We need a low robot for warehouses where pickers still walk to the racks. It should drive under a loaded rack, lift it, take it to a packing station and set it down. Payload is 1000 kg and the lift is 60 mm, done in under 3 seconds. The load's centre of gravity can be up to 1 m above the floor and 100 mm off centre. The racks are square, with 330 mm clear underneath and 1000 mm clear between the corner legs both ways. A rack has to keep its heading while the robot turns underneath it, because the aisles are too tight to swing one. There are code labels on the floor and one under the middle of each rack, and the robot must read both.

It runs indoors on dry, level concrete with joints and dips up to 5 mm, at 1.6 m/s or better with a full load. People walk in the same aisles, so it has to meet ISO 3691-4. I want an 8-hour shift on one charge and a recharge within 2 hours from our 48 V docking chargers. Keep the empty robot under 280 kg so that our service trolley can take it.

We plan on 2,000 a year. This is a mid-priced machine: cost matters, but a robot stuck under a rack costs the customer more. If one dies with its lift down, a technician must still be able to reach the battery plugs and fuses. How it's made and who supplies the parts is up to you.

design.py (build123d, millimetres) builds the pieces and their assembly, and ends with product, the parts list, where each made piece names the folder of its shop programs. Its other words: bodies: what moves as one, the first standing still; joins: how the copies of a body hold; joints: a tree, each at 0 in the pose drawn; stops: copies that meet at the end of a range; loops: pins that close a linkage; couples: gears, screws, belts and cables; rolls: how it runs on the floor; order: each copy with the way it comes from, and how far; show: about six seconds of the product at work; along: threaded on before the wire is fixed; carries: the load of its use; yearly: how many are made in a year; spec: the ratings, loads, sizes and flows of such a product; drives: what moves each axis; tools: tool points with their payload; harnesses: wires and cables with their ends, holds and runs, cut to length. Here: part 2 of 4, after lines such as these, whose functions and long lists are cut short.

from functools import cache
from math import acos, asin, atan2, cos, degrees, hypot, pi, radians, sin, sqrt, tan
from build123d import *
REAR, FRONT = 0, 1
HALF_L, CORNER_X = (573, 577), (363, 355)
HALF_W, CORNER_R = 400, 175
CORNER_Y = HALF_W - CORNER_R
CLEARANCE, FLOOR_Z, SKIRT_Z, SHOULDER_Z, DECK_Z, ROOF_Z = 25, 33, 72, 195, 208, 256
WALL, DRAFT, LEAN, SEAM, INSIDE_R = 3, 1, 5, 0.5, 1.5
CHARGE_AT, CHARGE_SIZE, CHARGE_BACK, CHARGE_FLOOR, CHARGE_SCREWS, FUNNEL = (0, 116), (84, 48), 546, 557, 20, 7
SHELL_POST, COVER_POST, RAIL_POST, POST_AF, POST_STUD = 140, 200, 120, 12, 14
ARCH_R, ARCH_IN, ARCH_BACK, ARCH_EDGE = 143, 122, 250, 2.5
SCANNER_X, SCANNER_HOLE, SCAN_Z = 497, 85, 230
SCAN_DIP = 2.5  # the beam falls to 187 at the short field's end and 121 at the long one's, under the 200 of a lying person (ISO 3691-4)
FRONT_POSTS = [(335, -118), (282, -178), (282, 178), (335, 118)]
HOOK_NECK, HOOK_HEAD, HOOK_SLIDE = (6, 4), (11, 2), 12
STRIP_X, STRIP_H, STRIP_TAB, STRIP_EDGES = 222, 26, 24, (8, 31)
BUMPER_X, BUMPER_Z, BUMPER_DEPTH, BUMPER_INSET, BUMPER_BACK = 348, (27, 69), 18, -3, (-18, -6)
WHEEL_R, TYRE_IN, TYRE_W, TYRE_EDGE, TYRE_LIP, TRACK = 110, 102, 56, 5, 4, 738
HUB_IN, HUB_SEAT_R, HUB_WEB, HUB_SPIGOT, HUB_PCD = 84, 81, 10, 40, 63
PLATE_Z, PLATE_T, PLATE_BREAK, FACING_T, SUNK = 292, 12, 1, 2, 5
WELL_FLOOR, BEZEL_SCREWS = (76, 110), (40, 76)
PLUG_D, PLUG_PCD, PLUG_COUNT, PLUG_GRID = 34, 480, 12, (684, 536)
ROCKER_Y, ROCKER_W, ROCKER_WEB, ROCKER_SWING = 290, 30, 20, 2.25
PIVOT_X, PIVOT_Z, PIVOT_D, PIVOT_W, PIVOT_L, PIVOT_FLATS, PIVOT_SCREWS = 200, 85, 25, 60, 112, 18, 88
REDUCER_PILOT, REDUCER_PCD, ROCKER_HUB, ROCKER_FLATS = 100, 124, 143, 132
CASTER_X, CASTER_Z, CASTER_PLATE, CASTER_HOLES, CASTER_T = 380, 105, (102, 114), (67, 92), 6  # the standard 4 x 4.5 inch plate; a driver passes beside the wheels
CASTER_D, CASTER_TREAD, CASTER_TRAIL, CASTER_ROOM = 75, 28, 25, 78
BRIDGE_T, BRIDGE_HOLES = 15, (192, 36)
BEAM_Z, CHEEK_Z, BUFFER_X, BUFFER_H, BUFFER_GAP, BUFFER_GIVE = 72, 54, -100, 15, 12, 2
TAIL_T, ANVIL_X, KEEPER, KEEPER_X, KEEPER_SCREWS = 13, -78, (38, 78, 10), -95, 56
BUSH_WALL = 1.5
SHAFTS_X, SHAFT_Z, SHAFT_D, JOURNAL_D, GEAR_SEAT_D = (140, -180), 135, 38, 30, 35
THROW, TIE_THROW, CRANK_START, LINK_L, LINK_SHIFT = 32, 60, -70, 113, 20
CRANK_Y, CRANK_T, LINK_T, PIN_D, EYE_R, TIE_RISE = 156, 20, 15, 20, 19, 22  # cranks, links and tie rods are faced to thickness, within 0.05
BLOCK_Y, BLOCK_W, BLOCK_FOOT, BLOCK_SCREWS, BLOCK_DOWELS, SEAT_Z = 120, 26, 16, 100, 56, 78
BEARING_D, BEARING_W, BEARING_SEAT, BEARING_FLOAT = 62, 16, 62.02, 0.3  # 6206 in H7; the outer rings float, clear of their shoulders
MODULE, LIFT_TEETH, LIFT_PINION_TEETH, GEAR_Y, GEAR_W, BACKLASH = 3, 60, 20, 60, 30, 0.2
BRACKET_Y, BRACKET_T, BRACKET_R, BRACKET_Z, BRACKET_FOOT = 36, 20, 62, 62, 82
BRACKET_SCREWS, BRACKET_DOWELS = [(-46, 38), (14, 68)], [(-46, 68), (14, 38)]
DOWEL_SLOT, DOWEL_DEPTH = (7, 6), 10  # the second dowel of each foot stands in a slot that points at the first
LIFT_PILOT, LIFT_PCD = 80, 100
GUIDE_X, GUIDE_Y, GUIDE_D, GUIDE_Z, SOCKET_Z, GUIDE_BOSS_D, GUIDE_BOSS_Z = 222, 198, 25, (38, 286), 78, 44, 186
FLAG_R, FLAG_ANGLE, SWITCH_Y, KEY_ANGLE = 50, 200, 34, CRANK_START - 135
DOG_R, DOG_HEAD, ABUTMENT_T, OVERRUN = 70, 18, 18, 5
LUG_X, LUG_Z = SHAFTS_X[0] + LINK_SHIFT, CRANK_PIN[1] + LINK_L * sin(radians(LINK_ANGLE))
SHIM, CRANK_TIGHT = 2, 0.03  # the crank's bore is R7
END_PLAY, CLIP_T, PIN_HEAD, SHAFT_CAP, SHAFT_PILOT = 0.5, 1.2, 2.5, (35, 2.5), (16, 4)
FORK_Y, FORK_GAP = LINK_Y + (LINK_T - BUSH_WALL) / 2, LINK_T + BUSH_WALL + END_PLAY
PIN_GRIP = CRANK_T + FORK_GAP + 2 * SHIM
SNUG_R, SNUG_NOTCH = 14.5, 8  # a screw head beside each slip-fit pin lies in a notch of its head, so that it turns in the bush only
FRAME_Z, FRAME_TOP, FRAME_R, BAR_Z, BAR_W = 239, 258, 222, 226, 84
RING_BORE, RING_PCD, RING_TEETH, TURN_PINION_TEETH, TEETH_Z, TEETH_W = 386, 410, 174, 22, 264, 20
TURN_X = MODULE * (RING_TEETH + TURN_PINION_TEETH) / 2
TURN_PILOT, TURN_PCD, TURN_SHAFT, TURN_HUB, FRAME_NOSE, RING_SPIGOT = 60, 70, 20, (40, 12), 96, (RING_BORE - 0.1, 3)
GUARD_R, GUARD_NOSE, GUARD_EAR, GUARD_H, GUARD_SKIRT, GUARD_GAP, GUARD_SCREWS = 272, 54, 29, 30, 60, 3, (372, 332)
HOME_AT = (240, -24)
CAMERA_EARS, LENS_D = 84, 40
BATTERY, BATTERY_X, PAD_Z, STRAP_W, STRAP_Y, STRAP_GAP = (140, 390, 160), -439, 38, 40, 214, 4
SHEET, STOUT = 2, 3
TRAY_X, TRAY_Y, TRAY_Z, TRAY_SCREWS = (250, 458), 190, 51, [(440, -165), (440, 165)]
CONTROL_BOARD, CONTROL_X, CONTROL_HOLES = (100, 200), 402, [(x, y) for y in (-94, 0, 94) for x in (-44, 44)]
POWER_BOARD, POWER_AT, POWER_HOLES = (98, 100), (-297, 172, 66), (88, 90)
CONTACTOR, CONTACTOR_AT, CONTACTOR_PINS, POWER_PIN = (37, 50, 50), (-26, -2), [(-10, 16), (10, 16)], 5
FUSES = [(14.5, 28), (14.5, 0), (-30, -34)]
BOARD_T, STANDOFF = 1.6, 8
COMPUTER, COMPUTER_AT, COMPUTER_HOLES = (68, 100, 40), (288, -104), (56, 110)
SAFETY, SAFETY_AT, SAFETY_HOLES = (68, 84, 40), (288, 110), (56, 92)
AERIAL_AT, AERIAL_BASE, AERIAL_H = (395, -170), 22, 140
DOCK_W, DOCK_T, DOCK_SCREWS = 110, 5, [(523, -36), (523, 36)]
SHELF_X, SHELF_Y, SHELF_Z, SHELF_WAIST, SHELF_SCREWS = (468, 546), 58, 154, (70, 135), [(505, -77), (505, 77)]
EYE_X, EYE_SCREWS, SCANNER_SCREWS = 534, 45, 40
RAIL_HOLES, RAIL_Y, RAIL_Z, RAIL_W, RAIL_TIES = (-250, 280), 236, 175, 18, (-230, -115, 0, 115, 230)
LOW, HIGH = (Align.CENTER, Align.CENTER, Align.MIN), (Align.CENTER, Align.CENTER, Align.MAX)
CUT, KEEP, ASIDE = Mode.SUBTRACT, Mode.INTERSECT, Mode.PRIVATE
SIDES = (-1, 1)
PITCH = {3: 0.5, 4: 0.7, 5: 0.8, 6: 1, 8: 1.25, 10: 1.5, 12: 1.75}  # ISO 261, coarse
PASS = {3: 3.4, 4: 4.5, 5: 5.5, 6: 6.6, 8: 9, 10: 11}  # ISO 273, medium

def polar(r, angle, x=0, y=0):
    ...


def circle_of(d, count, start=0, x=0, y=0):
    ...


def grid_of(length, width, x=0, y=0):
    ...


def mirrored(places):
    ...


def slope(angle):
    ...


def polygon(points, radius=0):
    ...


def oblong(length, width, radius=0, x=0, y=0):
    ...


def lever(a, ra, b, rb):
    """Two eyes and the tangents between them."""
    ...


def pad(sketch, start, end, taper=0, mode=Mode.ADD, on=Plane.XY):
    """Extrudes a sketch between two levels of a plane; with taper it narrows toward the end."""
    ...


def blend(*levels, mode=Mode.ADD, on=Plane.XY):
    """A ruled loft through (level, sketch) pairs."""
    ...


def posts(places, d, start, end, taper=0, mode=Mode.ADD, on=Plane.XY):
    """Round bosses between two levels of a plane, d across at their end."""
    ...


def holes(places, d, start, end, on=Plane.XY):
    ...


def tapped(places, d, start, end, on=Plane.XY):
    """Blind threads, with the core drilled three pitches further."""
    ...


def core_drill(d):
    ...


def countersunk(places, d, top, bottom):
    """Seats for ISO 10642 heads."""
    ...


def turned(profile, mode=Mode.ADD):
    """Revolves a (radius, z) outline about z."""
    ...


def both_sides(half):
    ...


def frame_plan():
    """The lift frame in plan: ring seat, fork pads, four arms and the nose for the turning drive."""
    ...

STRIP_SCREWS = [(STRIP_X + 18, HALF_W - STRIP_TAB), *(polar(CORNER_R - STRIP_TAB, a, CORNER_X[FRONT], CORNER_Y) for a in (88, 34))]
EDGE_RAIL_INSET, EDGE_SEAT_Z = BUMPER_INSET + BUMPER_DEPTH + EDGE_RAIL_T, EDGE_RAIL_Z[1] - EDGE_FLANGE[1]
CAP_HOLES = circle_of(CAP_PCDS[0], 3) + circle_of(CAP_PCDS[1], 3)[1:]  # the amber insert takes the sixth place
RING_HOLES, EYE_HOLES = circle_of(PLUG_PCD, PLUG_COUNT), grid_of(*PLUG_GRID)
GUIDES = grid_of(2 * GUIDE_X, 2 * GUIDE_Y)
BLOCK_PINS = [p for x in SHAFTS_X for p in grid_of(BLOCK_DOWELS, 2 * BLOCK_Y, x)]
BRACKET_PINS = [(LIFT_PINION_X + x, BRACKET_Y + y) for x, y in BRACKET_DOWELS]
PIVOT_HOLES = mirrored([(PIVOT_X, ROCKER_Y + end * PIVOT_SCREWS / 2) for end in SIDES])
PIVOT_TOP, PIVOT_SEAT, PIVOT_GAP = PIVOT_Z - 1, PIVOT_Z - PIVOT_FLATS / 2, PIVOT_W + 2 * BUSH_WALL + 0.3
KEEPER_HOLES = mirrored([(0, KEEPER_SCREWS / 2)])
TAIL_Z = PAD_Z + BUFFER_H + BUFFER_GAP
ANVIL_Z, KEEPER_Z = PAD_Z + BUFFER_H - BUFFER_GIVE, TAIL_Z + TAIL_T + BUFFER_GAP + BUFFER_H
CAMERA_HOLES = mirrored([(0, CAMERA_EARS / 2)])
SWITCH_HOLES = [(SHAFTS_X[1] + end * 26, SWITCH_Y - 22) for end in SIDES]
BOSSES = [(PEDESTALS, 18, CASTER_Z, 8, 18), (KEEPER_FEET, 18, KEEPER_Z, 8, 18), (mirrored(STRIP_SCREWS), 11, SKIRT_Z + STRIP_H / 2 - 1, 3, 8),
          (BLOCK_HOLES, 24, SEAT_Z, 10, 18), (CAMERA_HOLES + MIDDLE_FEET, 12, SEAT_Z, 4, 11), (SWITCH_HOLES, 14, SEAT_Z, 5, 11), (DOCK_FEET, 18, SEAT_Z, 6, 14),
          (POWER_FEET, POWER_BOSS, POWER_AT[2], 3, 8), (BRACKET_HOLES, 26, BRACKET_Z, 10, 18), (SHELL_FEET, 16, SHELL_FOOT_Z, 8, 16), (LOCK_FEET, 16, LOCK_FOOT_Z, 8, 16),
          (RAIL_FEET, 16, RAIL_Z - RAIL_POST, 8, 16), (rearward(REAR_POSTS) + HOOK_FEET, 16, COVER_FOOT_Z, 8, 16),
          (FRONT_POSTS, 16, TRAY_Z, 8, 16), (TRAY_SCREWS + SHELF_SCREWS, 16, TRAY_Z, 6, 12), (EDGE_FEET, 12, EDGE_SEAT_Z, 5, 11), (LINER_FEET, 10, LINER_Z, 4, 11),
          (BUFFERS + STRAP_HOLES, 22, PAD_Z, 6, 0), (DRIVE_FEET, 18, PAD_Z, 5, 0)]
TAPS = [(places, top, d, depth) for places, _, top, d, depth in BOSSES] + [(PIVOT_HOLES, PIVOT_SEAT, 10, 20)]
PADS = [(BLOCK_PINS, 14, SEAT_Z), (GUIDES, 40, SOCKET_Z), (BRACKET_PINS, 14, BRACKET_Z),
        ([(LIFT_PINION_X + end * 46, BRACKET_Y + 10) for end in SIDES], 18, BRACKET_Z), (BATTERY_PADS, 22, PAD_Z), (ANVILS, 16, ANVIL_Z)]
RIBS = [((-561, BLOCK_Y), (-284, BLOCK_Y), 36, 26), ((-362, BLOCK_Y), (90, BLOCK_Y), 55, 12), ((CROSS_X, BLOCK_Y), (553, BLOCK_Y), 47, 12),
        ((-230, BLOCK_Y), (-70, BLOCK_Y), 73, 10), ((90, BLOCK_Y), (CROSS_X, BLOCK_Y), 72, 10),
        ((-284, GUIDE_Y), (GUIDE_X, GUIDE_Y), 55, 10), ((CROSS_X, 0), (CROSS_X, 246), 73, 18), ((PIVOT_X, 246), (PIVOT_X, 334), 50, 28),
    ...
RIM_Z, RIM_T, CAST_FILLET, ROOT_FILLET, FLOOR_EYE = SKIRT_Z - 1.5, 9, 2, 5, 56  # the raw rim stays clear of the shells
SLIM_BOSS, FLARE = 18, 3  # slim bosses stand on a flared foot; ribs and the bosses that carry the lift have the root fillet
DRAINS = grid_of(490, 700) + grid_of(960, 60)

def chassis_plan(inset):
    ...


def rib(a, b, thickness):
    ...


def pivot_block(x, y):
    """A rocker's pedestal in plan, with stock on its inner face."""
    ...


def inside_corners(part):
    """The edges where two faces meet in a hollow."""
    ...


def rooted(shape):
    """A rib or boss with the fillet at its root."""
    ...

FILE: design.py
def chassis_casting(stock=0):
    ribs = [rooted(pad(rib(*ends, t), FLOOR_Z - 1, top, DRAFT))
            for a, b, top, t in RIBS for ends in ([mirrored([b])] if a[1] == 0 else (mirrored([a, b])[:2], (a, b)))]
    pedestals = [rooted(pad(pivot_block(*place), FLOOR_Z - 1, PIVOT_TOP + stock, DRAFT)) for place in PIVOT_HOLES]
    abutment = rooted(pad(rib((SHAFTS_X[1], GEAR_Y + GEAR_W + 3), (SHAFTS_X[1], BLOCK_Y), ABUTMENT_T + 1.2), FLOOR_Z - 1, SEAT_Z - 3, DRAFT))
    bosses = []
    for places, d, top, *_ in BOSSES + PADS:
        with BuildPart() as boss:
            posts([(0, 0)], d - 2 * stock * slope(DRAFT), FLOOR_Z - 1, top + stock, DRAFT)
            if d <= SLIM_BOSS:
                posts([(0, 0)], d + 2 * (top - FLOOR_Z - FLARE) * slope(DRAFT) - 1, FLOOR_Z - 0.1, FLOOR_Z + FLARE + 0.5, 45)
        bosses += spread(boss.part if d <= SLIM_BOSS else rooted(boss.part), at(places, 0))
    with BuildPart() as p:
        pad(oblong(1200, 900), CLEARANCE, RIM_Z)
        pad(chassis_plan(RIM_T - 1), RIM_Z, FLOOR_Z, 1.5, CUT)
        fillet(p.edges().filter_by_position(Axis.Z, FLOOR_Z - 0.1, FLOOR_Z + 0.1), ROOT_FILLET - 1)
        for side in SIDES:
            holes([(0, WHEEL_R)], 2 * ARCH_IN, side * 380, side * 410, Plane.XZ)
            pad(oblong(300, 900, 0, side * (BUMPER_X + 149.5)), RIM_Z, EDGE_SEAT_Z - 1.5, 2, CUT)  # under the rails' flanges
        pad(oblong(1180, 12), RIM_Z, FLOOR_Z + 9, 3, CUT)  # for the bumpers' leads
        add([*ribs, *pedestals, abutment, *bosses])
        pad(chassis_plan(0), CLEARANCE, CASTER_Z + 10, DRAFT, KEEP)
        for side in SIDES:
            pad(polygon([(x, side * y) for x, y in both_sides([(54, 256), (54, 335), (94, 335), (94, 420)])], 10), FLOOR_Z + 6, CLEARANCE, 2, CUT)
        posts(grid_of(2 * CASTER_X, 2 * ROCKER_Y), 2 * CASTER_ROOM, FLOOR_Z + ROOT_FILLET, CLEARANCE, 2, CUT)
    return p.part


def make_chassis():
    with BuildPart() as p:
        seats = [pad(oblong(*size, 0, PIVOT_X, side * ROCKER_Y), floor, 95, mode=ASIDE)
                 for side in SIDES for size, floor in (((60, PIVOT_GAP), CHEEK_Z), ((PIVOT_D + 0.04, 120), PIVOT_SEAT))]
        screws = [posts(places, d, top, top - depth if depth else CLEARANCE, mode=ASIDE) for places, top, d, depth in TAPS]
        cores = [posts(places, core_drill(d), top - depth, top - depth - 3 * PITCH[d], mode=ASIDE) for places, top, d, depth in TAPS if depth]
        dowels = [posts(places, 6, top, top - 11, mode=ASIDE) for places, top in ((BLOCK_PINS, SEAT_Z), (BRACKET_PINS, BRACKET_Z))]
        sockets = [posts(GUIDES, GUIDE_D, SOCKET_Z, SOCKET_Z - 1, 45, ASIDE), posts(GUIDES, GUIDE_D, SOCKET_Z - 1, GUIDE_Z[0], mode=ASIDE),
                   posts(GUIDES, 8.5, GUIDE_Z[0], CLEARANCE, mode=ASIDE)]
        add(chassis_casting())
        for cutters in (seats[::2], seats[1::2], screws + dowels, cores, *sockets):
            add(cutters, mode=CUT)
        holes(DRAINS, PASS[6], FLOOR_Z, CLEARANCE)
        holes([(0, 0)], FLOOR_EYE, FLOOR_Z, CLEARANCE)
    return p.part


# ---------------------------------------------------------------- Rockers and wheels

REDUCER_HOLES = circle_of(REDUCER_PCD, 6)
CASTER_BOLTS = grid_of(*CASTER_HOLES)


def rocker_casting(stock=0):
    top = CASTER_Z + BRIDGE_T
    with BuildSketch() as hub, Locations((0, WHEEL_R)):  # with two flats for the vise
        Circle(ROCKER_HUB / 2)
        Rectangle(2 * ROCKER_HUB, ROCKER_FLATS, mode=KEEP)
    with BuildPart() as p:
        heel, tip = KEEPER_Z - BUFFER_GAP - BUFFER_GIVE, BUFFER_X - 13
        tail = [(-40, heel), (ANVIL_X - 9, heel), (ANVIL_X - 9, TAIL_Z + TAIL_T), (tip, TAIL_Z + TAIL_T), (tip, TAIL_Z), (-30, TAIL_Z)]
        web = polygon([(40, BEAM_Z + 12), (PIVOT_X - 15, BEAM_Z), (PIVOT_X + 28, BEAM_Z), (312, 111), (424, 111), (424, 124), (315, 148), (40, 140), *tail], 4)
        for side in SIDES:
            pad(web, 0, side * ROCKER_WEB / 2, 2, on=Plane.XZ)
            pad(hub.sketch, 0, side * (ROCKER_W / 2 + stock), 2, on=Plane.XZ)
            posts([(PIVOT_X, PIVOT_Z)], 48 - 2 * stock * slope(2), 0, side * (PIVOT_W / 2 + stock), 2, on=Plane.XZ)
            pad(oblong(CASTER_PLATE[0] - 6, BRIDGE_T + 4, 2, CASTER_X, top - BRIDGE_T / 2 - 1), 0, side * (CASTER_PLATE[1] / 2 + 1), DRAFT, on=Plane.XZ)
        fillet(inside_corners(p.part), CAST_FILLET)
        for side in SIDES:
            posts([(0, WHEEL_R)], REDUCER_PILOT - 6, side * 20, 0, 2, CUT, Plane.XZ)
    return p.part


def bored(at, d, start, end, lead=0.8, on=Plane.XY):
    """A bore with a lead-in at its start."""
    holes(at, d, start, end, on)
    posts(at, d, start, start + (lead if end > start else -lead), 45, CUT, on)


def make_rocker():
    with BuildPart() as p:
        add(rocker_casting())
        pad(oblong(*(size + 8 for size in CASTER_PLATE), 0, CASTER_X), CASTER_Z - 5, CASTER_Z, mode=CUT)
        holes([(CASTER_X + x, y) for x, y in CASTER_BOLTS], 10, CASTER_Z, CASTER_Z + 20)
        for side in SIDES:
            bored([(0, WHEEL_R)], REDUCER_PILOT, side * ROCKER_W / 2, 0, on=Plane.XZ)
            bored([(PIVOT_X, PIVOT_Z)], PIVOT_D + 2 * BUSH_WALL, side * PIVOT_W / 2, 0, on=Plane.XZ)
        holes([(x, WHEEL_R + z) for x, z in REDUCER_HOLES], 8, -ROCKER_W, ROCKER_W, Plane.XZ)
    return p.part


def keeper_plan():
    return oblong(*KEEPER[:2], 6)


def make_rocker_keeper():
    with BuildPart() as p:
        pad(keeper_plan(), 0, KEEPER[2])
        holes(KEEPER_HOLES, PASS[8], 0, KEEPER[2])
        holes([(BUFFER_X - KEEPER_X, 0)], 6, 0, KEEPER[2])
    return p.part


def make_pivot_pin():
    r, half = (PIVOT_D - 0.03) / 2, PIVOT_L / 2
    with BuildPart() as p:
        turned([(0, -half), (r - 1, -half), (r, 1 - half), (r, half - 1), (r - 1, half), (0, half)])
        with BuildSketch(Plane.YZ):
            with GridLocations(PIVOT_FLATS + 10, PIVOT_GAP + 29, 2, 2):
                Rectangle(10, 30)
        extrude(amount=PIVOT_D, both=True, mode=CUT)
        holes([(0, end * PIVOT_SCREWS / 2) for end in SIDES], PASS[10], -r, r, Plane.XZ)
    return p.part


def bridge_plan():
    quarter = [(BRIDGE_HOLES[0] / 2 + 13, BRIDGE_HOLES[1] / 2 + 12), (CASTER_HOLES[0] / 2 + 6, CASTER_HOLES[1] / 2 + 10)]
    half = both_sides(quarter)
    return polygon(half + [(x, -y) for x, y in half[::-1]], 10)


def make_caster_bridge():
    with BuildPart() as p:
        pad(bridge_plan(), 0, BRIDGE_T)
        holes(CASTER_BOLTS, 10, 0, BRIDGE_T)
        holes(grid_of(*BRIDGE_HOLES), PASS[8], 0, BRIDGE_T)
    return p.part


HUB_FACE, HUB_BOLTS = -1, circle_of(HUB_PCD, 6, 30)


def hub_casting(stock=0):
    half, inner, outer = TYRE_W / 2 + stock, HUB_FACE - stock, HUB_FACE + HUB_WEB + stock
    mid, rim = HUB_FACE + HUB_WEB / 2, TYRE_IN + stock
    with BuildPart() as p:
        turned([(0, inner), (44, inner), (45 + stock, HUB_FACE + 1), (HUB_IN - 4, HUB_FACE + 1), (HUB_IN - 1, HUB_FACE - 2), (HUB_IN + stock / 25, -half), (rim, -half),
                *([(rim + 0.8, mid)] if stock else []), (rim, half), (HUB_IN + stock / 17, half), (HUB_IN - 1, outer + 3), (HUB_IN - 4, outer), (0, outer)])
        for side in SIDES:
            posts(circle_of(126, 6, 30), 24, mid + side * 8, mid, 3, CUT)
    return p.part


def make_wheel_hub():
    with BuildPart() as p:
        add(hub_casting(2))
        turned([(0, HUB_FACE), (50, HUB_FACE), (50, -TYRE_W / 2), (TYRE_IN, -TYRE_W / 2), (TYRE_IN, TYRE_W / 2), (HUB_SEAT_R, TYRE_W / 2),
                (HUB_SEAT_R, HUB_FACE + HUB_WEB), (0, HUB_FACE + HUB_WEB)], KEEP)
        bored([(0, 0)], HUB_SPIGOT, HUB_FACE, HUB_FACE + HUB_WEB)
        holes(HUB_BOLTS, PASS[8], HUB_FACE, HUB_FACE + HUB_WEB)
        holes(CAP_HOLES, 3, HUB_FACE, HUB_FACE + HUB_WEB)
    return p.part


# ---------------------------------------------------------------- Lift

KEYS = {20: (6, 6, 3.5, 2.8), 25: (8, 7, 4, 3.3), 30: (8, 7, 4, 3.3), 35: (10, 8, 5, 3.3)}  # DIN 6885: width, height, depth in shaft and hub
BLOCK_H = SHAFT_Z - SEAT_Z
BEARING_Y = BLOCK_Y + BLOCK_W / 2 - BEARING_W
GEAR_HUB, GEAR_KEY, CRANK_KEY = 44, 36, 18


def keyed_bore(d, length, tight=0):
    bored([(0, 0)], d - tight, 0, length / 2, 0.5)
    bored([(0, 0)], d - tight, length, length / 2, 0.5)
    pad(oblong(d / 2 + KEYS[d][3], KEYS[d][0], 0, (d / 2 + KEYS[d][3]) / 2), 0, length, mode=CUT)


def key_seat(d, z, length):
    with BuildPart() as seat:
        with BuildSketch(Plane.YZ.offset(d / 2 - KEYS[d][2])):
            with Locations((0, z)):
                SlotOverall(length, KEYS[d][0], rotation=90)
        extrude(amount=10)
    add(seat.part, mode=CUT)


def gear_outline(teeth):
    """Involute teeth, 20 degrees, the first on +x."""
    pitch = MODULE * teeth / 2
    base, root, tip = pitch * cos(radians(20)), pitch - 1.25 * MODULE, pitch + MODULE
    involute = lambda r: tan(acos(base / r)) - acos(base / r)
    half = lambda r: degrees((pi * MODULE / 2 - BACKLASH / 2) / (2 * pitch) + involute(pitch) - involute(max(r, base)))
    foot = max(base, root)
    with BuildSketch() as s:
        edges = []
        for k in range(teeth):
            at = lambda r, side, step=0: polar(r, 360 * (k + step) / teeth + side * half(r))
            for side in SIDES:
                edges.append(Edge.make_three_point_arc(*(at(r, side) for r in (foot, (foot + tip) / 2, tip))))
                if root < base:
                    edges.append(Edge.make_line(at(root, side), at(foot, side)))
            edges += [Edge.make_three_point_arc(*(at(tip, side) for side in (-1, 0, 1))), Edge.make_line(at(root, 1), at(root, -1, 1))]
        add(Face(Wire(edges)))
    return s.sketch


def dowel_slot(first, second, inset=0):
    with BuildSketch() as s:
        with Locations(second):
            SlotOverall(*(size - 2 * inset for size in DOWEL_SLOT), rotation=degrees(atan2(second[1] - first[1], second[0] - first[0])))
    return s.sketch


def block_casting(stock=0):
    with BuildPart() as p:
        with BuildSketch(mode=ASIDE) as foot:
            add(oblong(BLOCK_SCREWS + 28, BLOCK_FOOT + 4.5, 2, 0, BLOCK_FOOT / 2 - BLOCK_H - 0.5))
            add(oblong(54, 34, 0, 0, 22 - BLOCK_H))
        for side in SIDES:
            posts([(0, 0)], BEARING_D + 17 - 2 * stock * slope(2), 0, side * (BLOCK_W / 2 + stock), 2)
            pad(foot.sketch, 0, side * (BLOCK_W / 2 - 2.5), 2)
            pad(polygon([(-38, 5 - BLOCK_H), (38, 5 - BLOCK_H), (36, -8), (-36, -8)]), 0, side * 6, 2)
        fillet(inside_corners(p.part), CAST_FILLET)
        for side in SIDES:
            posts([(0, 0)], BEARING_D - 13, side * 18, 0, 2, CUT)
    return p.part


def make_bearing_block():
    with BuildPart() as p:
        add(block_casting())
        pad(oblong(140, 10, 0, 0, -BLOCK_H - 5), -20, 20, mode=CUT)
        holes([(0, 0)], BEARING_D - 7, -BLOCK_W, BLOCK_W)
        bored([(0, 0)], BEARING_SEAT, BLOCK_W / 2, BLOCK_W / 2 - BEARING_W - BEARING_FLOAT)
        screws, dowels = ([(end * span / 2, 0) for end in SIDES] for span in (BLOCK_SCREWS, BLOCK_DOWELS))
        holes(screws, PASS[10], BLOCK_H, BLOCK_H - 25, Plane.XZ)
        holes(screws, 18, BLOCK_H - BLOCK_FOOT, BLOCK_H - 25, Plane.XZ)
        holes(dowels[:1], 6, BLOCK_H, BLOCK_H - DOWEL_DEPTH, Plane.XZ)
        pad(dowel_slot(*dowels), BLOCK_H, BLOCK_H - DOWEL_DEPTH, mode=CUT, on=Plane.XZ)
    return p.part


SHAFT_HALF, SHAFT_TAP = CRANK_Y + CRANK_T - 0.5, 20
JOURNAL_R, GEAR_SEAT_R = (JOURNAL_D + 0.012) / 2, (GEAR_SEAT_D + 0.05) / 2  # m5 and s6
SHAFT_SEATS = [(JOURNAL_D, end * (CRANK_Y + CRANK_KEY / 2), CRANK_KEY) for end in SIDES] + [(GEAR_SEAT_D, GEAR_Y + GEAR_HUB / 2, GEAR_KEY)]


def shaft_profile(stock=0):
    journal, seat, lead = JOURNAL_R + stock, GEAR_SEAT_R + stock, 0.5 + stock
    return [(journal - lead, -SHAFT_HALF), (journal, lead - SHAFT_HALF), (journal, -BEARING_Y), (SHAFT_D / 2, -BEARING_Y),
            (SHAFT_D / 2, GEAR_Y), (seat, GEAR_Y), (seat, BEARING_Y - lead), (seat - lead, BEARING_Y),
            (journal, BEARING_Y), (journal, SHAFT_HALF - lead), (journal - lead, SHAFT_HALF)]


def make_cross_shaft():
    with BuildPart() as p:
        turned([(0, -SHAFT_HALF), *shaft_profile(), (0, SHAFT_HALF)])
        for seat in SHAFT_SEATS:
            key_seat(*seat)
        for end in SIDES:
            tapped([(0, 0)], 6, end * SHAFT_HALF, end * (SHAFT_HALF - SHAFT_TAP))
            holes([(0, 0)], SHAFT_PILOT[0], end * SHAFT_HALF, end * (SHAFT_HALF - SHAFT_PILOT[1]))
    return p.part


CAP_BEVEL = 1.5  # clears the flange of the link's bush


def make_shaft_cap():
    """Clamps crank, spacer and bearing against the shaft's shoulder."""
    with BuildPart() as p:
        posts([(0, 0)], SHAFT_CAP[0], 0, SHAFT_CAP[1])
        chamfer(p.edges().sort_by(Axis.Z)[-1], CAP_BEVEL)
        posts([(0, 0)], SHAFT_PILOT[0] - 0.2, 0, -SHAFT_PILOT[1])
        countersunk([(0, 0)], 6, SHAFT_CAP[1], -SHAFT_PILOT[1])
    return p.part


SPACER = (JOURNAL_D + 0.3, 36, CRANK_Y - BEARING_Y - BEARING_W)


def make_shaft_spacer():
    with BuildPart() as p:
        posts([(0, 0)], SPACER[1], 0, SPACER[2])
        bored([(0, 0)], SPACER[0], SPACER[2], 0, 0.5)
    return p.part


CRANK_EYES = [polar(THROW, CRANK_START - KEY_ANGLE), polar(TIE_THROW, CRANK_START - KEY_ANGLE + 90)]
CRANK_SNUG = polar(TIE_THROW - SNUG_R, CRANK_START - KEY_ANGLE + 90)
CRANK_BORES = (PIN_D - 0.06, PIN_D)  # the crank pin is pressed in on the bench; the tie rod's slips in


def crank_plan():
    with BuildSketch() as s:
        add(lever((0, 0), 27, CRANK_EYES[0], EYE_R))
        add(lever((0, 0), 27, CRANK_EYES[1], EYE_R - 1))
        add(lever(CRANK_EYES[0], EYE_R, CRANK_EYES[1], EYE_R - 1))
    return s.sketch


def make_crank():
    with BuildPart() as p:
        pad(crank_plan(), 0, CRANK_T)
        keyed_bore(JOURNAL_D, CRANK_T, CRANK_TIGHT)
        for eye, d in zip(CRANK_EYES, CRANK_BORES):
            bored([eye], d, CRANK_T, CRANK_T / 2, 0.3)
            bored([eye], d, 0, CRANK_T / 2, 0.3)
        holes([CRANK_SNUG], 4, 0, CRANK_T)
    return p.part


LINK_EYES, TIE_EYES = [(0, 0), (LINK_L, 0)], [(0, 0), (SHAFTS_X[0] - SHAFTS_X[1], 0)]


def link_plan():
    return lever(LINK_EYES[0], EYE_R, LINK_EYES[1], EYE_R)


def make_lift_link():
    with BuildPart() as p:
        pad(link_plan(), 0, LINK_T)
        bored(LINK_EYES, PIN_D + 2 * BUSH_WALL, LINK_T, 0)
    return p.part


def tie_plan():
    """Arched, to pass over the drive motors and the shafts."""
    span = TIE_EYES[1][0]
    with BuildSketch() as s:
        add(polygon([(0, -13), (36, TIE_RISE - 12), (span - 36, TIE_RISE - 12), (span, -13), (span, 14), (span - 30, TIE_RISE + 10), (30, TIE_RISE + 10), (0, 14)]))
        with Locations(*TIE_EYES):
            Circle(EYE_R)
        fillet(s.vertices().filter_by_position(Axis.X, 1, span - 1), 10)
    return s.sketch


def make_tie_rod():
    with BuildPart() as p:
        pad(tie_plan(), 0, LINK_T)
        bored(TIE_EYES, PIN_D + 2 * BUSH_WALL, LINK_T, 0)
    return p.part


PIN_R = (PIN_D - 0.03) / 2  # f7 for an ISO 3547 bush
PIN_L, PIN_HEAD_R, GROOVE_R, GROOVE_W = PIN_GRIP + 3.5, 12.5, 9.5, 1.3  # groove to DIN 471


def make_link_pin():
    """The head's underside is z = 0, with a relief for grinding."""
    with BuildPart() as p:
        groove = lambda z: [(GROOVE_R, z), (GROOVE_R, z + GROOVE_W), (PIN_R, z + GROOVE_W)]
        turned([(0, -PIN_HEAD), (PIN_HEAD_R, -PIN_HEAD), (PIN_HEAD_R, 0), *groove(0), (PIN_R, PIN_GRIP), *groove(PIN_GRIP), (PIN_R, PIN_L - 0.6), (PIN_R - 0.6, PIN_L), (0, PIN_L)])
        holes([(SNUG_R, 0)], SNUG_NOTCH, -PIN_HEAD, 0)
    return p.part


GEAR_FLAG, GEAR_WINDOWS, GEAR_WINDOW_D, GEAR_HUB_D = polar(FLAG_R, KEY_ANGLE - FLAG_ANGLE), circle_of(108, 4), 38, 56
# Two screw heads on the gear meet the chassis' abutment just past the limit switches, well before the tie rods would jam
DOG_LEAD = degrees(asin((DOG_HEAD + ABUTMENT_T) / 2 / DOG_R)) + OVERRUN
GEAR_DOGS = [polar(DOG_R, KEY_ANGLE + 90 - turn) for turn in (DOG_LEAD, 2 * CRANK_START - DOG_LEAD)]


def make_lift_gear():
    with BuildPart() as p:
        pad(gear_outline(LIFT_TEETH), 0, GEAR_W)
        posts([(0, 0)], GEAR_HUB_D, GEAR_W, GEAR_HUB)
        keyed_bore(GEAR_SEAT_D, GEAR_HUB)
        holes(GEAR_WINDOWS, GEAR_WINDOW_D, 0, GEAR_W)
        holes([GEAR_FLAG], 8, 0, GEAR_W)
        holes(GEAR_DOGS, 12, 0, GEAR_W)
    return p.part


def pinion(teeth, width, bore, hub=(0, 0)):
    with BuildPart() as p:
        pad(gear_outline(teeth), hub[1], hub[1] + width)
        if hub[1]:
            posts([(0, 0)], hub[0], 0, hub[1])
        keyed_bore(bore, hub[1] + width)
    return p.part


def make_lift_pinion():
    return pinion(LIFT_PINION_TEETH, GEAR_W, 25)


def make_turn_pinion():
    return pinion(TURN_PINION_TEETH, TEETH_W, TURN_SHAFT, TURN_HUB)


BRACKET_H, LIFT_BOLTS = SHAFT_Z - BRACKET_Z, circle_of(LIFT_PCD, 4, 45)


def bracket_casting(stock=0):
    """The reducer's face is z = 0; the foot lies toward +y."""
    with BuildPart() as p:
        with BuildSketch() as plate:
            Circle(BRACKET_R)
            add(polygon([(-BRACKET_R, 0), (BRACKET_R, 0), (BRACKET_R, BRACKET_H + 3), (-BRACKET_R, BRACKET_H + 3)]))
        pad(plate.sketch, -2, BRACKET_T, DRAFT)
        pad(oblong(BRACKET_R + 30, BLOCK_FOOT + 6, 0, 15 - BRACKET_R / 2, BRACKET_H - BLOCK_FOOT / 2), -2, BRACKET_FOOT, DRAFT)
        fillet(inside_corners(p.part), CAST_FILLET)
        posts([(0, 0)], LIFT_PILOT - 6, BRACKET_T + 1, -2, 2, CUT)
        if not stock:
            pad(oblong(200, 200), -3, 0, mode=CUT)
    return p.part


def make_lift_bracket():
    with BuildPart() as p:
        add(bracket_casting())
        pad(oblong(140, 10, 0, 0, BRACKET_H + 5), 0, 90, mode=CUT)
        bored([(0, 0)], LIFT_PILOT, 0, BRACKET_T)
        holes(LIFT_BOLTS, PASS[10], 0, BRACKET_T)
        holes(LIFT_BOLTS, 17, BRACKET_T - 9, BRACKET_T)
        holes(BRACKET_SCREWS, PASS[10], -BRACKET_H, 25 - BRACKET_H, Plane.XZ)
        holes(BRACKET_SCREWS, 18, BLOCK_FOOT - BRACKET_H, 25 - BRACKET_H, Plane.XZ)
        holes(BRACKET_DOWELS[:1], 6, -BRACKET_H, 25 - BRACKET_H, Plane.XZ)
        pad(dowel_slot(*BRACKET_DOWELS), -BRACKET_H, DOWEL_DEPTH - BRACKET_H, mode=CUT, on=Plane.XZ)
    return p.part


GUIDE_L, GUIDE_GRIP = GUIDE_Z[1] - GUIDE_Z[0], SOCKET_Z - GUIDE_Z[0]
GUIDE_FIT, GUIDE_RUN = GUIDE_D + 0.04, GUIDE_D - 0.15  # the play takes up the scatter of the two hole patterns


def make_guide_post():
    with BuildPart() as p:
        turned([(0, 0), (GUIDE_FIT / 2 - 1, 0), (GUIDE_FIT / 2, 2), (GUIDE_FIT / 2, GUIDE_GRIP), (GUIDE_RUN / 2, GUIDE_GRIP),
                (GUIDE_RUN / 2, GUIDE_L - 2), (GUIDE_RUN / 2 - 1, GUIDE_L), (0, GUIDE_L)])
    return p.part


RING_BOLTS, TURN_BOLTS, GUARD_HOLES = circle_of(RING_PCD, 12, 15), circle_of(TURN_PCD, 4, 45), grid_of(*GUARD_SCREWS)
FORKS, FRAME_EARS = grid_of(2 * LUG_X, 2 * FORK_Y), circle_of(330, 4, 45)
FRAME_BORE, BAR_TOP, EAR_TOP, TURN_RECESS = 2 * 178, FRAME_Z + 3, FRAME_Z + 12, 4


def frame_casting(stock=0):
    """Parted at the underside of the ring. Four ears take the fixture's screws."""
    with BuildPart() as p:
        pad(frame_plan(), FRAME_Z, FRAME_TOP + stock, 2)
        posts([(0, 0)], RING_SPIGOT[0] + 2 * stock, FRAME_TOP, FRAME_TOP + RING_SPIGOT[1] + stock, stock)
        posts([(0, 0)], FRAME_BORE, FRAME_TOP + 6, FRAME_Z, 2, CUT)
        posts(GUIDES, GUIDE_BOSS_D - 4 - 2 * stock * slope(1.5), FRAME_Z, GUIDE_BOSS_Z - stock, 1.5)
        for x, y in FORKS:
            blend((FRAME_Z, oblong(46, PIN_GRIP + 7, 3, x, y)), (LUG_Z - 8, oblong(40, PIN_GRIP + 5, 3, x, y)), (LUG_Z - EYE_R, oblong(20, PIN_GRIP + 4, 3, x, y)))
        fillet([edge for edge in inside_corners(p.part) if edge.center().Z < FRAME_Z + 1], CAST_FILLET)
        for x, y in FRAME_EARS:
            pad(lever((x, y), 11, (1.15 * x, 1.15 * y), 18), FRAME_Z, EAR_TOP, 2)
        pad(oblong(BAR_W, 2 * FRAME_R - 24, 12), FRAME_Z, BAR_Z - stock, 2)
        pad(oblong(BAR_W, 130, 12), FRAME_Z, BAR_TOP + stock, 2)
        posts([(TURN_X, 0)], FRAME_NOSE - 10 - 2 * stock * slope(2), FRAME_Z, FRAME_Z - 1 - stock, 2)
    return p.part


def make_lift_frame():
    with BuildPart() as p:
        add(frame_casting())
        chamfer(p.faces().sort_by(Axis.Z)[-1].outer_wire().edges(), 0.8)  # the spigot centres the slewing ring
        with BuildSketch(Plane.XY.offset(FRAME_Z - 1)):  # the forks' slots and cheeks
            with Locations(*FORKS):
                Rectangle(52, FORK_GAP)
                with GridLocations(0, PIN_GRIP + 6, 1, 2):
                    Rectangle(52, 6)
        extrude(amount=-50, mode=CUT)
        for x, y in FORKS:
            inner, outer = (-y * (1 + side * PIN_GRIP / 2 / FORK_Y) for side in SIDES)
            bored([(x, LUG_Z)], PIN_D, inner, outer, 0.4, Plane.XZ)
            holes([(x, LUG_Z + SNUG_R)], 4, inner, -y, Plane.XZ)
        bored(GUIDES, GUIDE_D + 2 * BUSH_WALL, GUIDE_BOSS_Z, FRAME_TOP)
        holes(RING_BOLTS, 8, FRAME_TOP, FRAME_Z)
        holes([HOME_AT], 8.5, FRAME_TOP, FRAME_Z)
        holes(FRAME_EARS, PASS[6], EAR_TOP, FRAME_Z)
        bored([(TURN_X, 0)], TURN_PILOT, FRAME_Z - 1, FRAME_Z - 1 + TURN_RECESS, 0.5)
        holes([(TURN_X, 0)], TURN_HUB[0] + 6, FRAME_Z, FRAME_TOP)
        bolts = [(TURN_X + x, y) for x, y in TURN_BOLTS]
        holes(bolts, PASS[6], FRAME_TOP, FRAME_Z - 1)
        holes(bolts, 11, FRAME_TOP, FRAME_TOP - 10)
        tapped(GUARD_HOLES, 4, FRAME_TOP, FRAME_TOP - 11)
        holes([(0, 0)], LENS_D + 2, BAR_TOP, BAR_Z)
        holes(CAMERA_HOLES + grid_of(*BEZEL_SCREWS), 4, BAR_TOP, BAR_Z)
    return p.part


def guard_plan(inset):
    """It has no waist along x, so that the covers slide off it."""
    with BuildSketch() as s:
        Circle(GUARD_R - inset)
        RectangleRounded(2 * (GUIDE_X + GUARD_EAR - inset), 2 * (GUIDE_Y + GUARD_EAR - inset), GUARD_EAR - inset)
        add(lever((150, 0), GUARD_NOSE + 30 - inset, (TURN_X, 0), GUARD_NOSE - inset))
    return s.sketch


def gear_guard(drilled=True):
    """Its wall keeps fingers from the slewing ring's teeth; its skirt shuts the roof's opening through the whole stroke."""
    with BuildPart() as p:
        pad(guard_plan(0), -GUARD_SKIRT, GUARD_H, 0.6)
        pad(guard_plan(WALL), -GUARD_SKIRT, 0, DRAFT, CUT)
        pad(guard_plan(WALL + 0.8), GUARD_H, WALL, DRAFT, CUT)
        with BuildSketch():
            Circle(FRAME_R + 6)
            add(lever((150, 0), 44, (TURN_X, 0), 34))
        extrude(amount=WALL, mode=CUT)
        holes(GUIDES, GUIDE_D + 5, 0, WALL)
        if drilled:
            countersunk(GUARD_HOLES, 4, WALL, 0)
    return p.part


def make_gear_guard():
    return gear_guard()

# ---------------------------------------------------------------- Posts, sheet metal and boards

def post(length, hook=False):
    """Hexagon post: an M8 stud below z = 0; at the top an M4 thread, or a head for a keyhole."""
    with BuildPart() as p:
        with BuildSketch():
            RegularPolygon(POST_AF / 2, 6, major_radius=False)
        extrude(amount=length)
        turned([(0, 0), (3.1, 0), (3.1, -2.5), (4, -2.5), (4, 0.8 - POST_STUD), (3.2, -POST_STUD), (0, -POST_STUD)])
        if hook:
            posts([(0, 0)], HOOK_NECK[0], length, length + HOOK_NECK[1])
            posts([(0, 0)], HOOK_HEAD[0], length + HOOK_NECK[1], length + HOOK_NECK[1] + HOOK_HEAD[1])
            chamfer(p.edges().sort_by(Axis.Z)[-1], 0.8)
        else:
            tapped([(0, 0)], 4, length, length - 11)
    return p.part


def make_shell_post():
    return post(SHELL_POST)


def make_cover_post():
    return post(COVER_POST)


def make_hook_post():
    return post(COVER_POST, hook=True)


def make_rail_post():
    return post(RAIL_POST)


def folded(line, t, start, end, on):
    """Sheet of thickness t about a middle line, bent to an inside radius of t."""
    with BuildSketch() as s:
        with BuildLine():
            FilletPolyline(*line, radius=1.5 * t)
        trace(line_width=t)
    return pad(s.sketch, start, end, on=on)


TRAY_LINE = [(-BATTERY[0] / 2 - 1.5, 24), (-BATTERY[0] / 2 - 1.5, 1), (BATTERY[0] / 2 + 1.5, 1), (BATTERY[0] / 2 + 1.5, 24)]
STRAP_LINE = both_sides([(-STRAP_Y - 11, 1), (-BATTERY[1] / 2 - 1.5, 1), (-BATTERY[1] / 2 - 1.5, BATTERY[2] + STRAP_GAP + 1)])
SHELF_LINE = both_sides([(-SHELF_Y - 31, TRAY_Z + 1.5), (1.5 - SHELF_Y, TRAY_Z + 1.5), (1.5 - SHELF_Y, SHELF_Z - 1.5)])
DIPPED = Location((SCANNER_X, 0, SCAN_Z), (0, SCAN_DIP, 0)) * Pos(-SCANNER_X, 0, -SCAN_Z)  # the shelf and what it carries, about the scanner's window
SWITCH_LINE = [(SWITCH_Y - 32, SEAT_Z + 1.5), (SWITCH_Y - 1.5, SEAT_Z + 1.5), (SWITCH_Y - 1.5, SHAFT_Z - 7)]
DOCK_LINE = [(DOCK_SCREWS[0][0] - 9, SEAT_Z + DOCK_T / 2), (CHARGE_BACK - DOCK_T / 2, SEAT_Z + DOCK_T / 2), (CHARGE_BACK - DOCK_T / 2, CHARGE_AT[1] + CHARGE_SIZE[1] / 2)]
CHARGE_HOLES, CHARGE_LEAD = [(CHARGE_AT[0], CHARGE_AT[1] + end * CHARGE_SCREWS / 2) for end in SIDES], (CHARGE_AT[0] - 24, CHARGE_AT[1] + 12)
SWITCHES = [polar(FLAG_R, FLAG_ANGLE + turn, SHAFTS_X[1], SHAFT_Z) for turn in (0, -2 * CRANK_START)]
SCANNER_FEET, EYE_FEET = mirrored([(SCANNER_X, SCANNER_SCREWS / 2)]), mirrored([(EYE_X, EYE_SCREWS / 2)])
STANDOFFS = [(CONTROL_X + x, y) for x, y in CONTROL_HOLES] + grid_of(*COMPUTER_HOLES, *COMPUTER_AT) + grid_of(*SAFETY_HOLES, *SAFETY_AT)


def make_battery_tray():
    with BuildPart() as p:
        folded(TRAY_LINE, SHEET, 45 - BATTERY[1] / 2, BATTERY[1] / 2 - 45, Plane.XZ)
        half = both_sides([(BATTERY[0] / 2 - 8, BATTERY[1] / 2 - 46), (BATTERY[0] / 2 - 8, BATTERY[1] / 2 - 25), (STRAP_W / 2, BATTERY[1] / 2), (STRAP_W / 2, STRAP_Y + 11)])
        for side in SIDES:
            pad(polygon([(x, side * y) for x, y in half]), 0, SHEET)
        holes(mirrored([(0, STRAP_Y)]), PASS[6], 0, SHEET)
    return p.part


def make_battery_strap():
    with BuildPart() as p:
        folded(STRAP_LINE, SHEET, -STRAP_W / 2, STRAP_W / 2, Plane.YZ)
        holes(mirrored([(0, STRAP_Y)]), PASS[6], 0, SHEET)
    return p.part


def make_sensor_bracket():
    """Its legs are shorter at the front, so that the shelf dips."""
    shelf = Plane(DIPPED)
    with BuildPart() as upper:
        folded(SHELF_LINE[1:-1], STOUT, *SHELF_X, Plane(DIPPED * Plane.YZ.location))
        holes(SCANNER_FEET + EYE_FEET, PASS[3], SHELF_Z - STOUT, SHELF_Z, shelf)
        split(bisect_by=shelf.offset(SHELF_WAIST[1]))
    with BuildPart() as p:
        folded(SHELF_LINE, STOUT, *SHELF_X, Plane.YZ)
        holes(SHELF_SCREWS, PASS[6], TRAY_Z, TRAY_Z + STOUT)
        split(bisect_by=Plane.XY.offset(SHELF_WAIST[0]), keep=Keep.BOTTOM)
        tops = [shelf.from_local_coords((x, 0, SHELF_WAIST[1])) for x in SHELF_X[::-1]]
        leg = polygon([(x, SHELF_WAIST[0]) for x in SHELF_X] + [(top.X, top.Z) for top in tops])
        for side in SIDES:
            pad(leg, side * SHELF_Y, side * (SHELF_Y - STOUT), on=Plane.XZ)
        add(upper.part)
    return p.part


def make_switch_bracket():
    with BuildPart() as p:
        folded(SWITCH_LINE, STOUT, SHAFTS_X[1] - 57, SHAFTS_X[1] + 57, Plane.YZ)
        holes(SWITCH_HOLES, PASS[5], SEAT_Z, SEAT_Z + STOUT)
        holes(SWITCHES, 8.4, -SWITCH_Y, STOUT - SWITCH_Y, Plane.XZ)
        pad(oblong(48, 50, 12, SHAFTS_X[1], SHAFT_Z), -SWITCH_Y, STOUT - SWITCH_Y, mode=CUT, on=Plane.XZ)
    return p.part


def charge_bracket(drilled=True):
    """Leads the push of docking into the chassis; the socket's leads lie in its notch."""
    with BuildPart() as p:
        folded(DOCK_LINE, DOCK_T, -DOCK_W / 2, DOCK_W / 2, Plane.XZ)
        pad(oblong(14, 40, 4, CHARGE_LEAD[0], CHARGE_LEAD[1] + 10), CHARGE_BACK - DOCK_T, CHARGE_BACK, mode=CUT, on=Plane.YZ)
        if drilled:
            holes(DOCK_SCREWS, PASS[6], SEAT_Z, SEAT_Z + DOCK_T)
            holes(CHARGE_HOLES, 5, CHARGE_BACK - DOCK_T, CHARGE_BACK, Plane.YZ)
    return p.part


def make_charge_bracket():
    return charge_bracket()


def make_electronics_tray():
    with BuildPart() as p:
        rear, front = TRAY_X
        pad(polygon([(rear, -TRAY_Y), (front, -TRAY_Y), (front, TRAY_Y), (rear, TRAY_Y), (rear, 52), (TURN_X + 38, 52), (TURN_X + 38, -38), (rear, -38)], 6), 0, SHEET)
        holes(FRONT_POSTS, PASS[8], 0, SHEET)
        holes([*TRAY_SCREWS, AERIAL_AT], PASS[6], 0, SHEET)
        holes(STANDOFFS, 4.2, 0, SHEET)
    return p.part


def make_cable_rail():
    with BuildPart() as p:
        with BuildSketch():
            add(oblong(RAIL_HOLES[1] - RAIL_HOLES[0] + 16, RAIL_W, 4, sum(RAIL_HOLES) / 2))
            with Locations(*mirrored([(x, RAIL_W / 2) for x in RAIL_TIES])):
                RectangleRounded(8, 6, 1.5, mode=CUT)
        extrude(amount=STOUT)
        holes([(x, 0) for x in RAIL_HOLES], PASS[4], 0, STOUT)
    return p.part


def board(outline, screws, pegs=()):
    with BuildPart() as p:
        pad(outline, 0, BOARD_T)
        holes(screws, 3.2, 0, BOARD_T)
        if pegs:
            holes(pegs, 2.4, 0, BOARD_T)
    return p.part


def make_control_board():
    return board(oblong(*CONTROL_BOARD, 3), CONTROL_HOLES)


def make_power_board():
    with BuildPart() as p:
        add(board(oblong(*POWER_BOARD, 3), grid_of(*POWER_HOLES), FUSES))
        holes([(CONTACTOR_AT[0] + x, CONTACTOR_AT[1] + y) for x, y in CONTACTOR_PINS], POWER_PIN, 0, BOARD_T)
    return p.part


def light_board(side):
    """Follows the corner behind the lens."""
    at = lambda inset, a: polar(CORNER_R - inset, side * a, CORNER_X[FRONT], side * CORNER_Y)
    outer, inner = STRIP_EDGES
    with BuildSketch() as s:
        with BuildLine():
            Polyline(at(outer, 90), (STRIP_X + 6, side * (HALF_W - outer)), (STRIP_X + 6, side * (HALF_W - inner)), at(inner, 90))
            for inset in (outer, inner):
                ThreePointArc(at(inset, 90), at(inset, 60), at(inset, 31))
            Line(at(outer, 31), at(inner, 31))
        make_face()
    return board(s.sketch, [(x, side * y) for x, y in STRIP_SCREWS])


def make_right_light_board():
    return light_board(-1)


def make_left_light_board():
    return light_board(1)


# ---------------------------------------------------------------- Bought units and standard parts

def solid_of(profile):
    with BuildPart() as p:
        turned(profile)
    return p.part


def tube(bore, d, start, end):
    return solid_of([(bore / 2, start), (d / 2, start), (d / 2, end), (bore / 2, end)])


# frame, length with brake and encoder, spigot, bolt circle, screw, shaft, its length (IEC servo flanges)
SERVO_80, SERVO_60 = (80, 150, 70, 90, 6, 19, 35), (60, 120, 50, 70, 5, 14, 30)


def rotor_profile(servo, gap=0):
    """Shaft, magnet drum and brake disc."""
    frame, length, *_, shaft, out = servo
    r, drum, disc = shaft / 2 + gap / 25, frame / 4 + gap, frame / 3 + gap
    return [(0, out), (r, out), (r, gap - 22), (drum, gap - 22), (drum, 62 - length - gap), (r, 62 - length - gap), (r, 42 - length + gap),
            (disc, 42 - length + gap), (disc, 37 - length - gap), (r, 37 - length - gap), (r, 12 - length - gap), (0, 12 - length - gap)]


def servo_case(servo):
    """Flange on z = 0, stator, brake and encoder cap below it; the leads leave a block on +x."""
    frame, length, spigot, pcd, screw, *_ = servo
    with BuildPart() as p:
        pad(oblong(frame, frame, frame / 8), -10, 0)
        with BuildSketch():
            Rectangle(frame, frame)
            Rectangle(pcd - 2 * screw, pcd - 2 * screw, rotation=45, mode=KEEP)
        extrude(amount=50 - length)
        posts([(0, 0)], frame - 4, 50 - length, 22 - length)
        posts([(0, 0)], frame - 10, 22 - length, -length)
        posts([(0, 0)], spigot - 0.02, 0, 3)
        pad(oblong(24, 30, 2, frame / 2 + 2), 17 - length, 43 - length)
        holes(circle_of(pcd, 4, 45), PASS[screw], 0, -10)
        turned(rotor_profile(servo, 0.5), CUT)
    return p.part


def reducer_case(outside, servo, back, journal, bolts, thread):
    """Planetary reducer: the mounting face is z = 0 and the motor's flange z = back; the output carrier fills the front."""
    frame, _, spigot, pcd, screw, shaft, out = servo
    with BuildPart() as p:
        turned([(0, back), *outside, (0, outside[-1][1])])
        pad(oblong(frame, frame, frame / 8), back, back + 16)
        holes([(0, 0)], spigot, back, back + 4)
        holes([(0, 0)], shaft + 8, back, back + 6)
        holes([(0, 0)], shaft + 14.1, back + 5.9, back + out + 15)
        holes([(0, 0)], journal + 0.05, back + out + 15, outside[-1][1])
        holes(circle_of(pcd, 4, 45), screw, back, back + 13)
        holes(bolts, thread, 0, -2 * thread) if thread else holes(bolts, PASS[8], 0, -10)
    return p.part


def reducer_sun(servo, back):
    *_, shaft, out = servo
    r = shaft / 2
    with BuildPart() as p:
        turned([(r, back + 6), (r + 7, back + 6), (r + 7, back + out + 4), (6, back + out + 4), (6, back + out + 14.8), (0, back + out + 14.8), (0, back + out + 1), (r, back + out + 1)])
        pad(oblong(r + 2.8, servo[4], 0, r / 2 + 1.4), back + 6, back + out + 1, mode=CUT)
    return p.part


def servo_rotor(servo):
    *_, key_w, shaft, out = servo
    with BuildPart() as p:
        turned(rotor_profile(servo))
        pad(oblong(4.6, key_w, 0, shaft / 2), 9, out - 3)
    return p.part


WHEEL_BACK, LIFT_BACK, TURN_BACK = -30, -120, -78
REDUCER_Y = ROCKER_Y - ROCKER_W / 2
FLANGE_Z = TRACK / 2 + HUB_FACE - REDUCER_Y
LIFT_STEP, TURN_STEP, TURN_SEAT = GEAR_Y - BRACKET_Y, TEETH_Z - TURN_HUB[1] - FRAME_Z + 1, TURN_HUB[1] + TEETH_W


def make_wheel_reducer():
    nose = REDUCER_PILOT / 2 - 0.01
    return reducer_case([(53, WHEEL_BACK), (53, -10), (71, -10), (71, 0), (nose, 0), (nose, ROCKER_W), (nose - 1, ROCKER_W + 1), (nose - 1, FLANGE_Z - 17)],
                        SERVO_80, WHEEL_BACK, 70, REDUCER_HOLES, 0)


def make_wheel_flange():
    with BuildPart() as p:
        spigot = HUB_SPIGOT / 2 - 0.015
        turned([(0, 20.1), (35, 20.1), (35, FLANGE_Z - 16), (42, FLANGE_Z - 16), (42, FLANGE_Z), (spigot, FLANGE_Z), (spigot, FLANGE_Z + 6), (spigot - 1, FLANGE_Z + 7), (0, FLANGE_Z + 7)])
        holes(HUB_BOLTS, 8, FLANGE_Z, FLANGE_Z - 14)
    return p.part


def make_lift_reducer():
    pilot = LIFT_PILOT / 2 - 0.01
    return reducer_case([(50, LIFT_BACK), (50, LIFT_BACK + 30), (57.5, LIFT_BACK + 36), (57.5, 0), (pilot, 0), (pilot, 4)], SERVO_80, LIFT_BACK, 35, LIFT_BOLTS, 10)


def make_turn_reducer():
    pilot = TURN_PILOT / 2 - 0.01
    return reducer_case([(29, TURN_BACK), (29, TURN_BACK + 17), (40, TURN_BACK + 19), (40, 0), (pilot, 0), (pilot, 3)], SERVO_60, TURN_BACK, 25, TURN_BOLTS, 6)


def output_shaft(start, journal, step, d, length, thread):
    """A reducer's output with its fitted key and tapped end."""
    width, height, depth, _ = KEYS[d]
    end, r = step + length - 0.3, d / 2 - 0.005
    with BuildPart() as p:
        turned([(0, start), (journal / 2, start), (journal / 2, step), (r, step), (r, end - 0.5), (r - 0.5, end), (0, end)])
        with BuildSketch(Plane.YZ.offset(d / 2 - depth)):
            with Locations((0, step + length / 2)):
                SlotOverall(length - 4, width - 0.02, rotation=90)
        extrude(amount=height)
        holes([(0, 0)], thread, end, end - 2.5 * thread)
    return p.part


def make_caster_plate():
    with BuildPart() as p:
        pad(oblong(*CASTER_PLATE, 12), CASTER_Z - CASTER_T, CASTER_Z)
        turned([(0, 100), (24, 100), (24, 94), (31, 94), (31, 88), (0, 88)])
        holes(CASTER_BOLTS, PASS[10], CASTER_Z, CASTER_Z - CASTER_T)
    return p.part


def make_caster_fork():
    with BuildPart() as p:
        with BuildSketch(Plane.XZ):
            add(lever((-CASTER_TRAIL, CASTER_D / 2), 18, (0, 84), 34))
            add(oblong(100, 84, 0, 0, 42), mode=KEEP)
        extrude(amount=7, both=True)
        turned([(0, 82), (36, 82), (40, 86), (40, 98.9), (24.05, 98.9), (24.05, 94.05), (31.05, 94.05), (31.05, 87.95), (0, 87.95)])
        holes([(-CASTER_TRAIL, CASTER_D / 2)], 17.05, -8, 8, Plane.XZ)
    return p.part


def make_caster_wheels():
    r, side = CASTER_D / 2, 8.5 + CASTER_TREAD
    half = [(8.5, 7.1), (14, 7.1), (14, 8.5), (r - 2, 8.5), (r, 10.5), (r, side - 2), (r - 2, side), (r - 9, side), (r - 11, side - 2.5), (0, side - 2.5)]
    return solid_of([(x, -z) for x, z in half[::-1]] + half)


def make_buffer():
    return solid_of([(0, -10), (3, -10), (3, 0), (10, 0), (10, 4), (7, BUFFER_H), (0, BUFFER_H)])


def flanged_bush(d, bore, flange, length):
    """ISO 3547 wrapped bush: the flange lies below z = 0."""
    r, seat = bore / 2, d / 2 + BUSH_WALL
    return solid_of([(r, -BUSH_WALL), (flange / 2, -BUSH_WALL), (flange / 2, 0), (seat, 0), (seat, length), (r, length)])


BALL_PATH = 23


def make_bearing_inner_ring():
    mid, bore, land = BEARING_W / 2, JOURNAL_D / 2, BALL_PATH - 3
    return solid_of([(bore, 0), (land, 0), (land, mid - 4), (BALL_PATH + 1, mid), (land, mid + 4), (land, BEARING_W), (bore, BEARING_W)])


def make_bearing_outer_ring():
    mid, rim, land = BEARING_W / 2, BEARING_D / 2, BALL_PATH - 2.95
    return solid_of([(rim, 0), (land, 0), (land, mid - 4), (BALL_PATH + 1.05, mid), (land, mid + 4), (land, BEARING_W), (rim, BEARING_W)])


def make_circlip():
    with BuildPart() as p:
        with BuildSketch():
            with Locations((-0.5, 0)):
                Circle(GROOVE_R + 2.3)
            Circle(GROOVE_R, mode=CUT)
            add(oblong(8, 2, 0, GROOVE_R), mode=CUT)
        extrude(amount=CLIP_T)
    return p.part


def key(d, length):
    width, height, depth, _ = KEYS[d]
    with BuildPart() as p:
        with BuildSketch(Plane.YZ.offset(d / 2 - depth)):
            SlotOverall(length, width, rotation=90)
        extrude(amount=height)
    return p.part


RACE_R, INNER_TOP = 223, PLATE_Z - 4


def make_slewing_inner_ring():
    with BuildPart() as p:
        turned([(RING_BORE / 2, FRAME_TOP), (RACE_R - 1, FRAME_TOP), (RACE_R - 1, 270), (RACE_R + 5, 276), (RACE_R - 1, 282), (RACE_R - 1, INNER_TOP), (RING_BORE / 2, INNER_TOP)])
        holes(RING_BOLTS, PASS[8], INNER_TOP, FRAME_TOP)
        holes(RING_BOLTS, 14, INNER_TOP, INNER_TOP - 9)
    return p.part


def make_slewing_gear_ring():
    with BuildPart() as p:
        pad(gear_outline(RING_TEETH), TEETH_Z, TEETH_Z + TEETH_W)
        posts([(0, 0)], PLUG_PCD + 28, TEETH_Z + TEETH_W, PLATE_Z)
        turned([(0, TEETH_Z), (RACE_R, TEETH_Z), (RACE_R, 270.95), (RACE_R + 5.05, 276), (RACE_R, 281.05), (RACE_R, PLATE_Z), (0, PLATE_Z)], CUT)
        holes(RING_HOLES, 8, PLATE_Z, PLATE_Z - 18)
        holes([HOME_AT], 12, TEETH_Z, TEETH_Z + 4)  # home mark
    return p.part


def make_proximity_switch():
    """M8 x 1 barrel; the sensing face is z = 0."""
    return solid_of([(0, 0), (4, 0), (4, -36), (3, -36), (3, -40), (0, -40)])


def nut(d, af, height):
    with BuildPart() as p:
        with BuildSketch():
            RegularPolygon(af / 2, 6, major_radius=False)
            Circle(d / 2, mode=CUT)
        extrude(amount=height)
    return p.part


def make_code_camera():
    """Looks along +z, with a ring light round the lens."""
    with BuildPart() as p:
        pad(oblong(52, 52, 5), -34, 0)
        pad(oblong(24, CAMERA_EARS + 14, 5), -4, 0)
        turned([(0, 0), (LENS_D / 2, 0), (LENS_D / 2, 17), (11, 17), (9, 14), (0, 15)])
        holes(CAMERA_HOLES, PASS[4], -4, 0)
    return p.part


def make_laser_scanner():
    with BuildPart() as p:
        pad(oblong(46, 58, 5), 0, 40)
        pad(oblong(58, 58, 6), 34, 52)
        turned([(0, 52), (26.5, 52), (26.5, 58), (25.5, 59), (25, 94), (26, 94), (26, 98), (24, 100), (0, 100)])
        holes(mirrored([(0, SCANNER_SCREWS / 2)]), 3, 0, 7)
    return p.part


def make_depth_camera():
    with BuildPart() as p:
        pad(oblong(90, 25, 8, 0, 12.5), -12, 12, on=Plane.YZ)
        holes([(y, 12.5) for y in (-30, -10, 18, 32)], 9, 12, 11, Plane.YZ)
        holes(mirrored([(0, EYE_SCREWS / 2)]), 3, 0, 7)
    return p.part


def finned_box(size, feet, screw, base, sockets):
    """A cased unit on a base flange, with sockets on top."""
    with BuildPart() as p:
        pad(oblong(size[0], feet[1] + 12, 3), 0, base)
        pad(oblong(*size[:2], 3), base, size[2] - 3)
        with BuildSketch(Plane.XY.offset(base + 3)):
            with GridLocations(size[0], 8, 2, 10):
                Rectangle(6, 4)
        extrude(amount=size[2], mode=CUT)
        with BuildSketch(Plane.XY.offset(size[2] - 3)):
            with Locations(*sockets):
                Rectangle(20, 15)
        extrude(amount=3)
        holes(grid_of(*feet), PASS[screw], 0, base)
    return p.part


DRIVE_SOCKETS = {"motor A": (30, 0), "encoder A": (30, 30), "motor B": (-30, 0), "encoder B": (-30, -30), "supply": (-30, 30), "control": (30, -30)}
COMPUTER_SOCKETS = {"floor": (-16, 34), "rack": (-16, 4), "depth": (16, 34), "scanner": (16, 4), "control": (16, -30), "aerial": (-16, -30)}
SAFETY_SOCKETS = {"J15": (-8, 4), "J16": (-8, -28)}
BATTERY_SOCKETS = {name: Plane((x, y, 130), x_dir=(0, 0, 1), z_dir=way) for name, (x, y, way) in {
    "main": (44, BATTERY[1] / 2, (0, 1, 0)), "data": (44, -BATTERY[1] / 2, (0, -1, 0)), "charge": (-BATTERY[0] / 2, -60, (-1, 0, 0))}.items()}


def make_battery():
    with BuildPart() as p:
        Box(*BATTERY, align=LOW)
        fillet(p.edges(), 4)
        for face in BATTERY_SOCKETS.values():
            pad(oblong(28, 36, 2), -1, 3, on=face)
    return p.part


def make_contactor():
    with BuildPart() as p:
        pad(oblong(*CONTACTOR[:2], 2), 0, CONTACTOR[2])
        posts(CONTACTOR_PINS, POWER_PIN - 0.2, 0, -4)
    return p.part
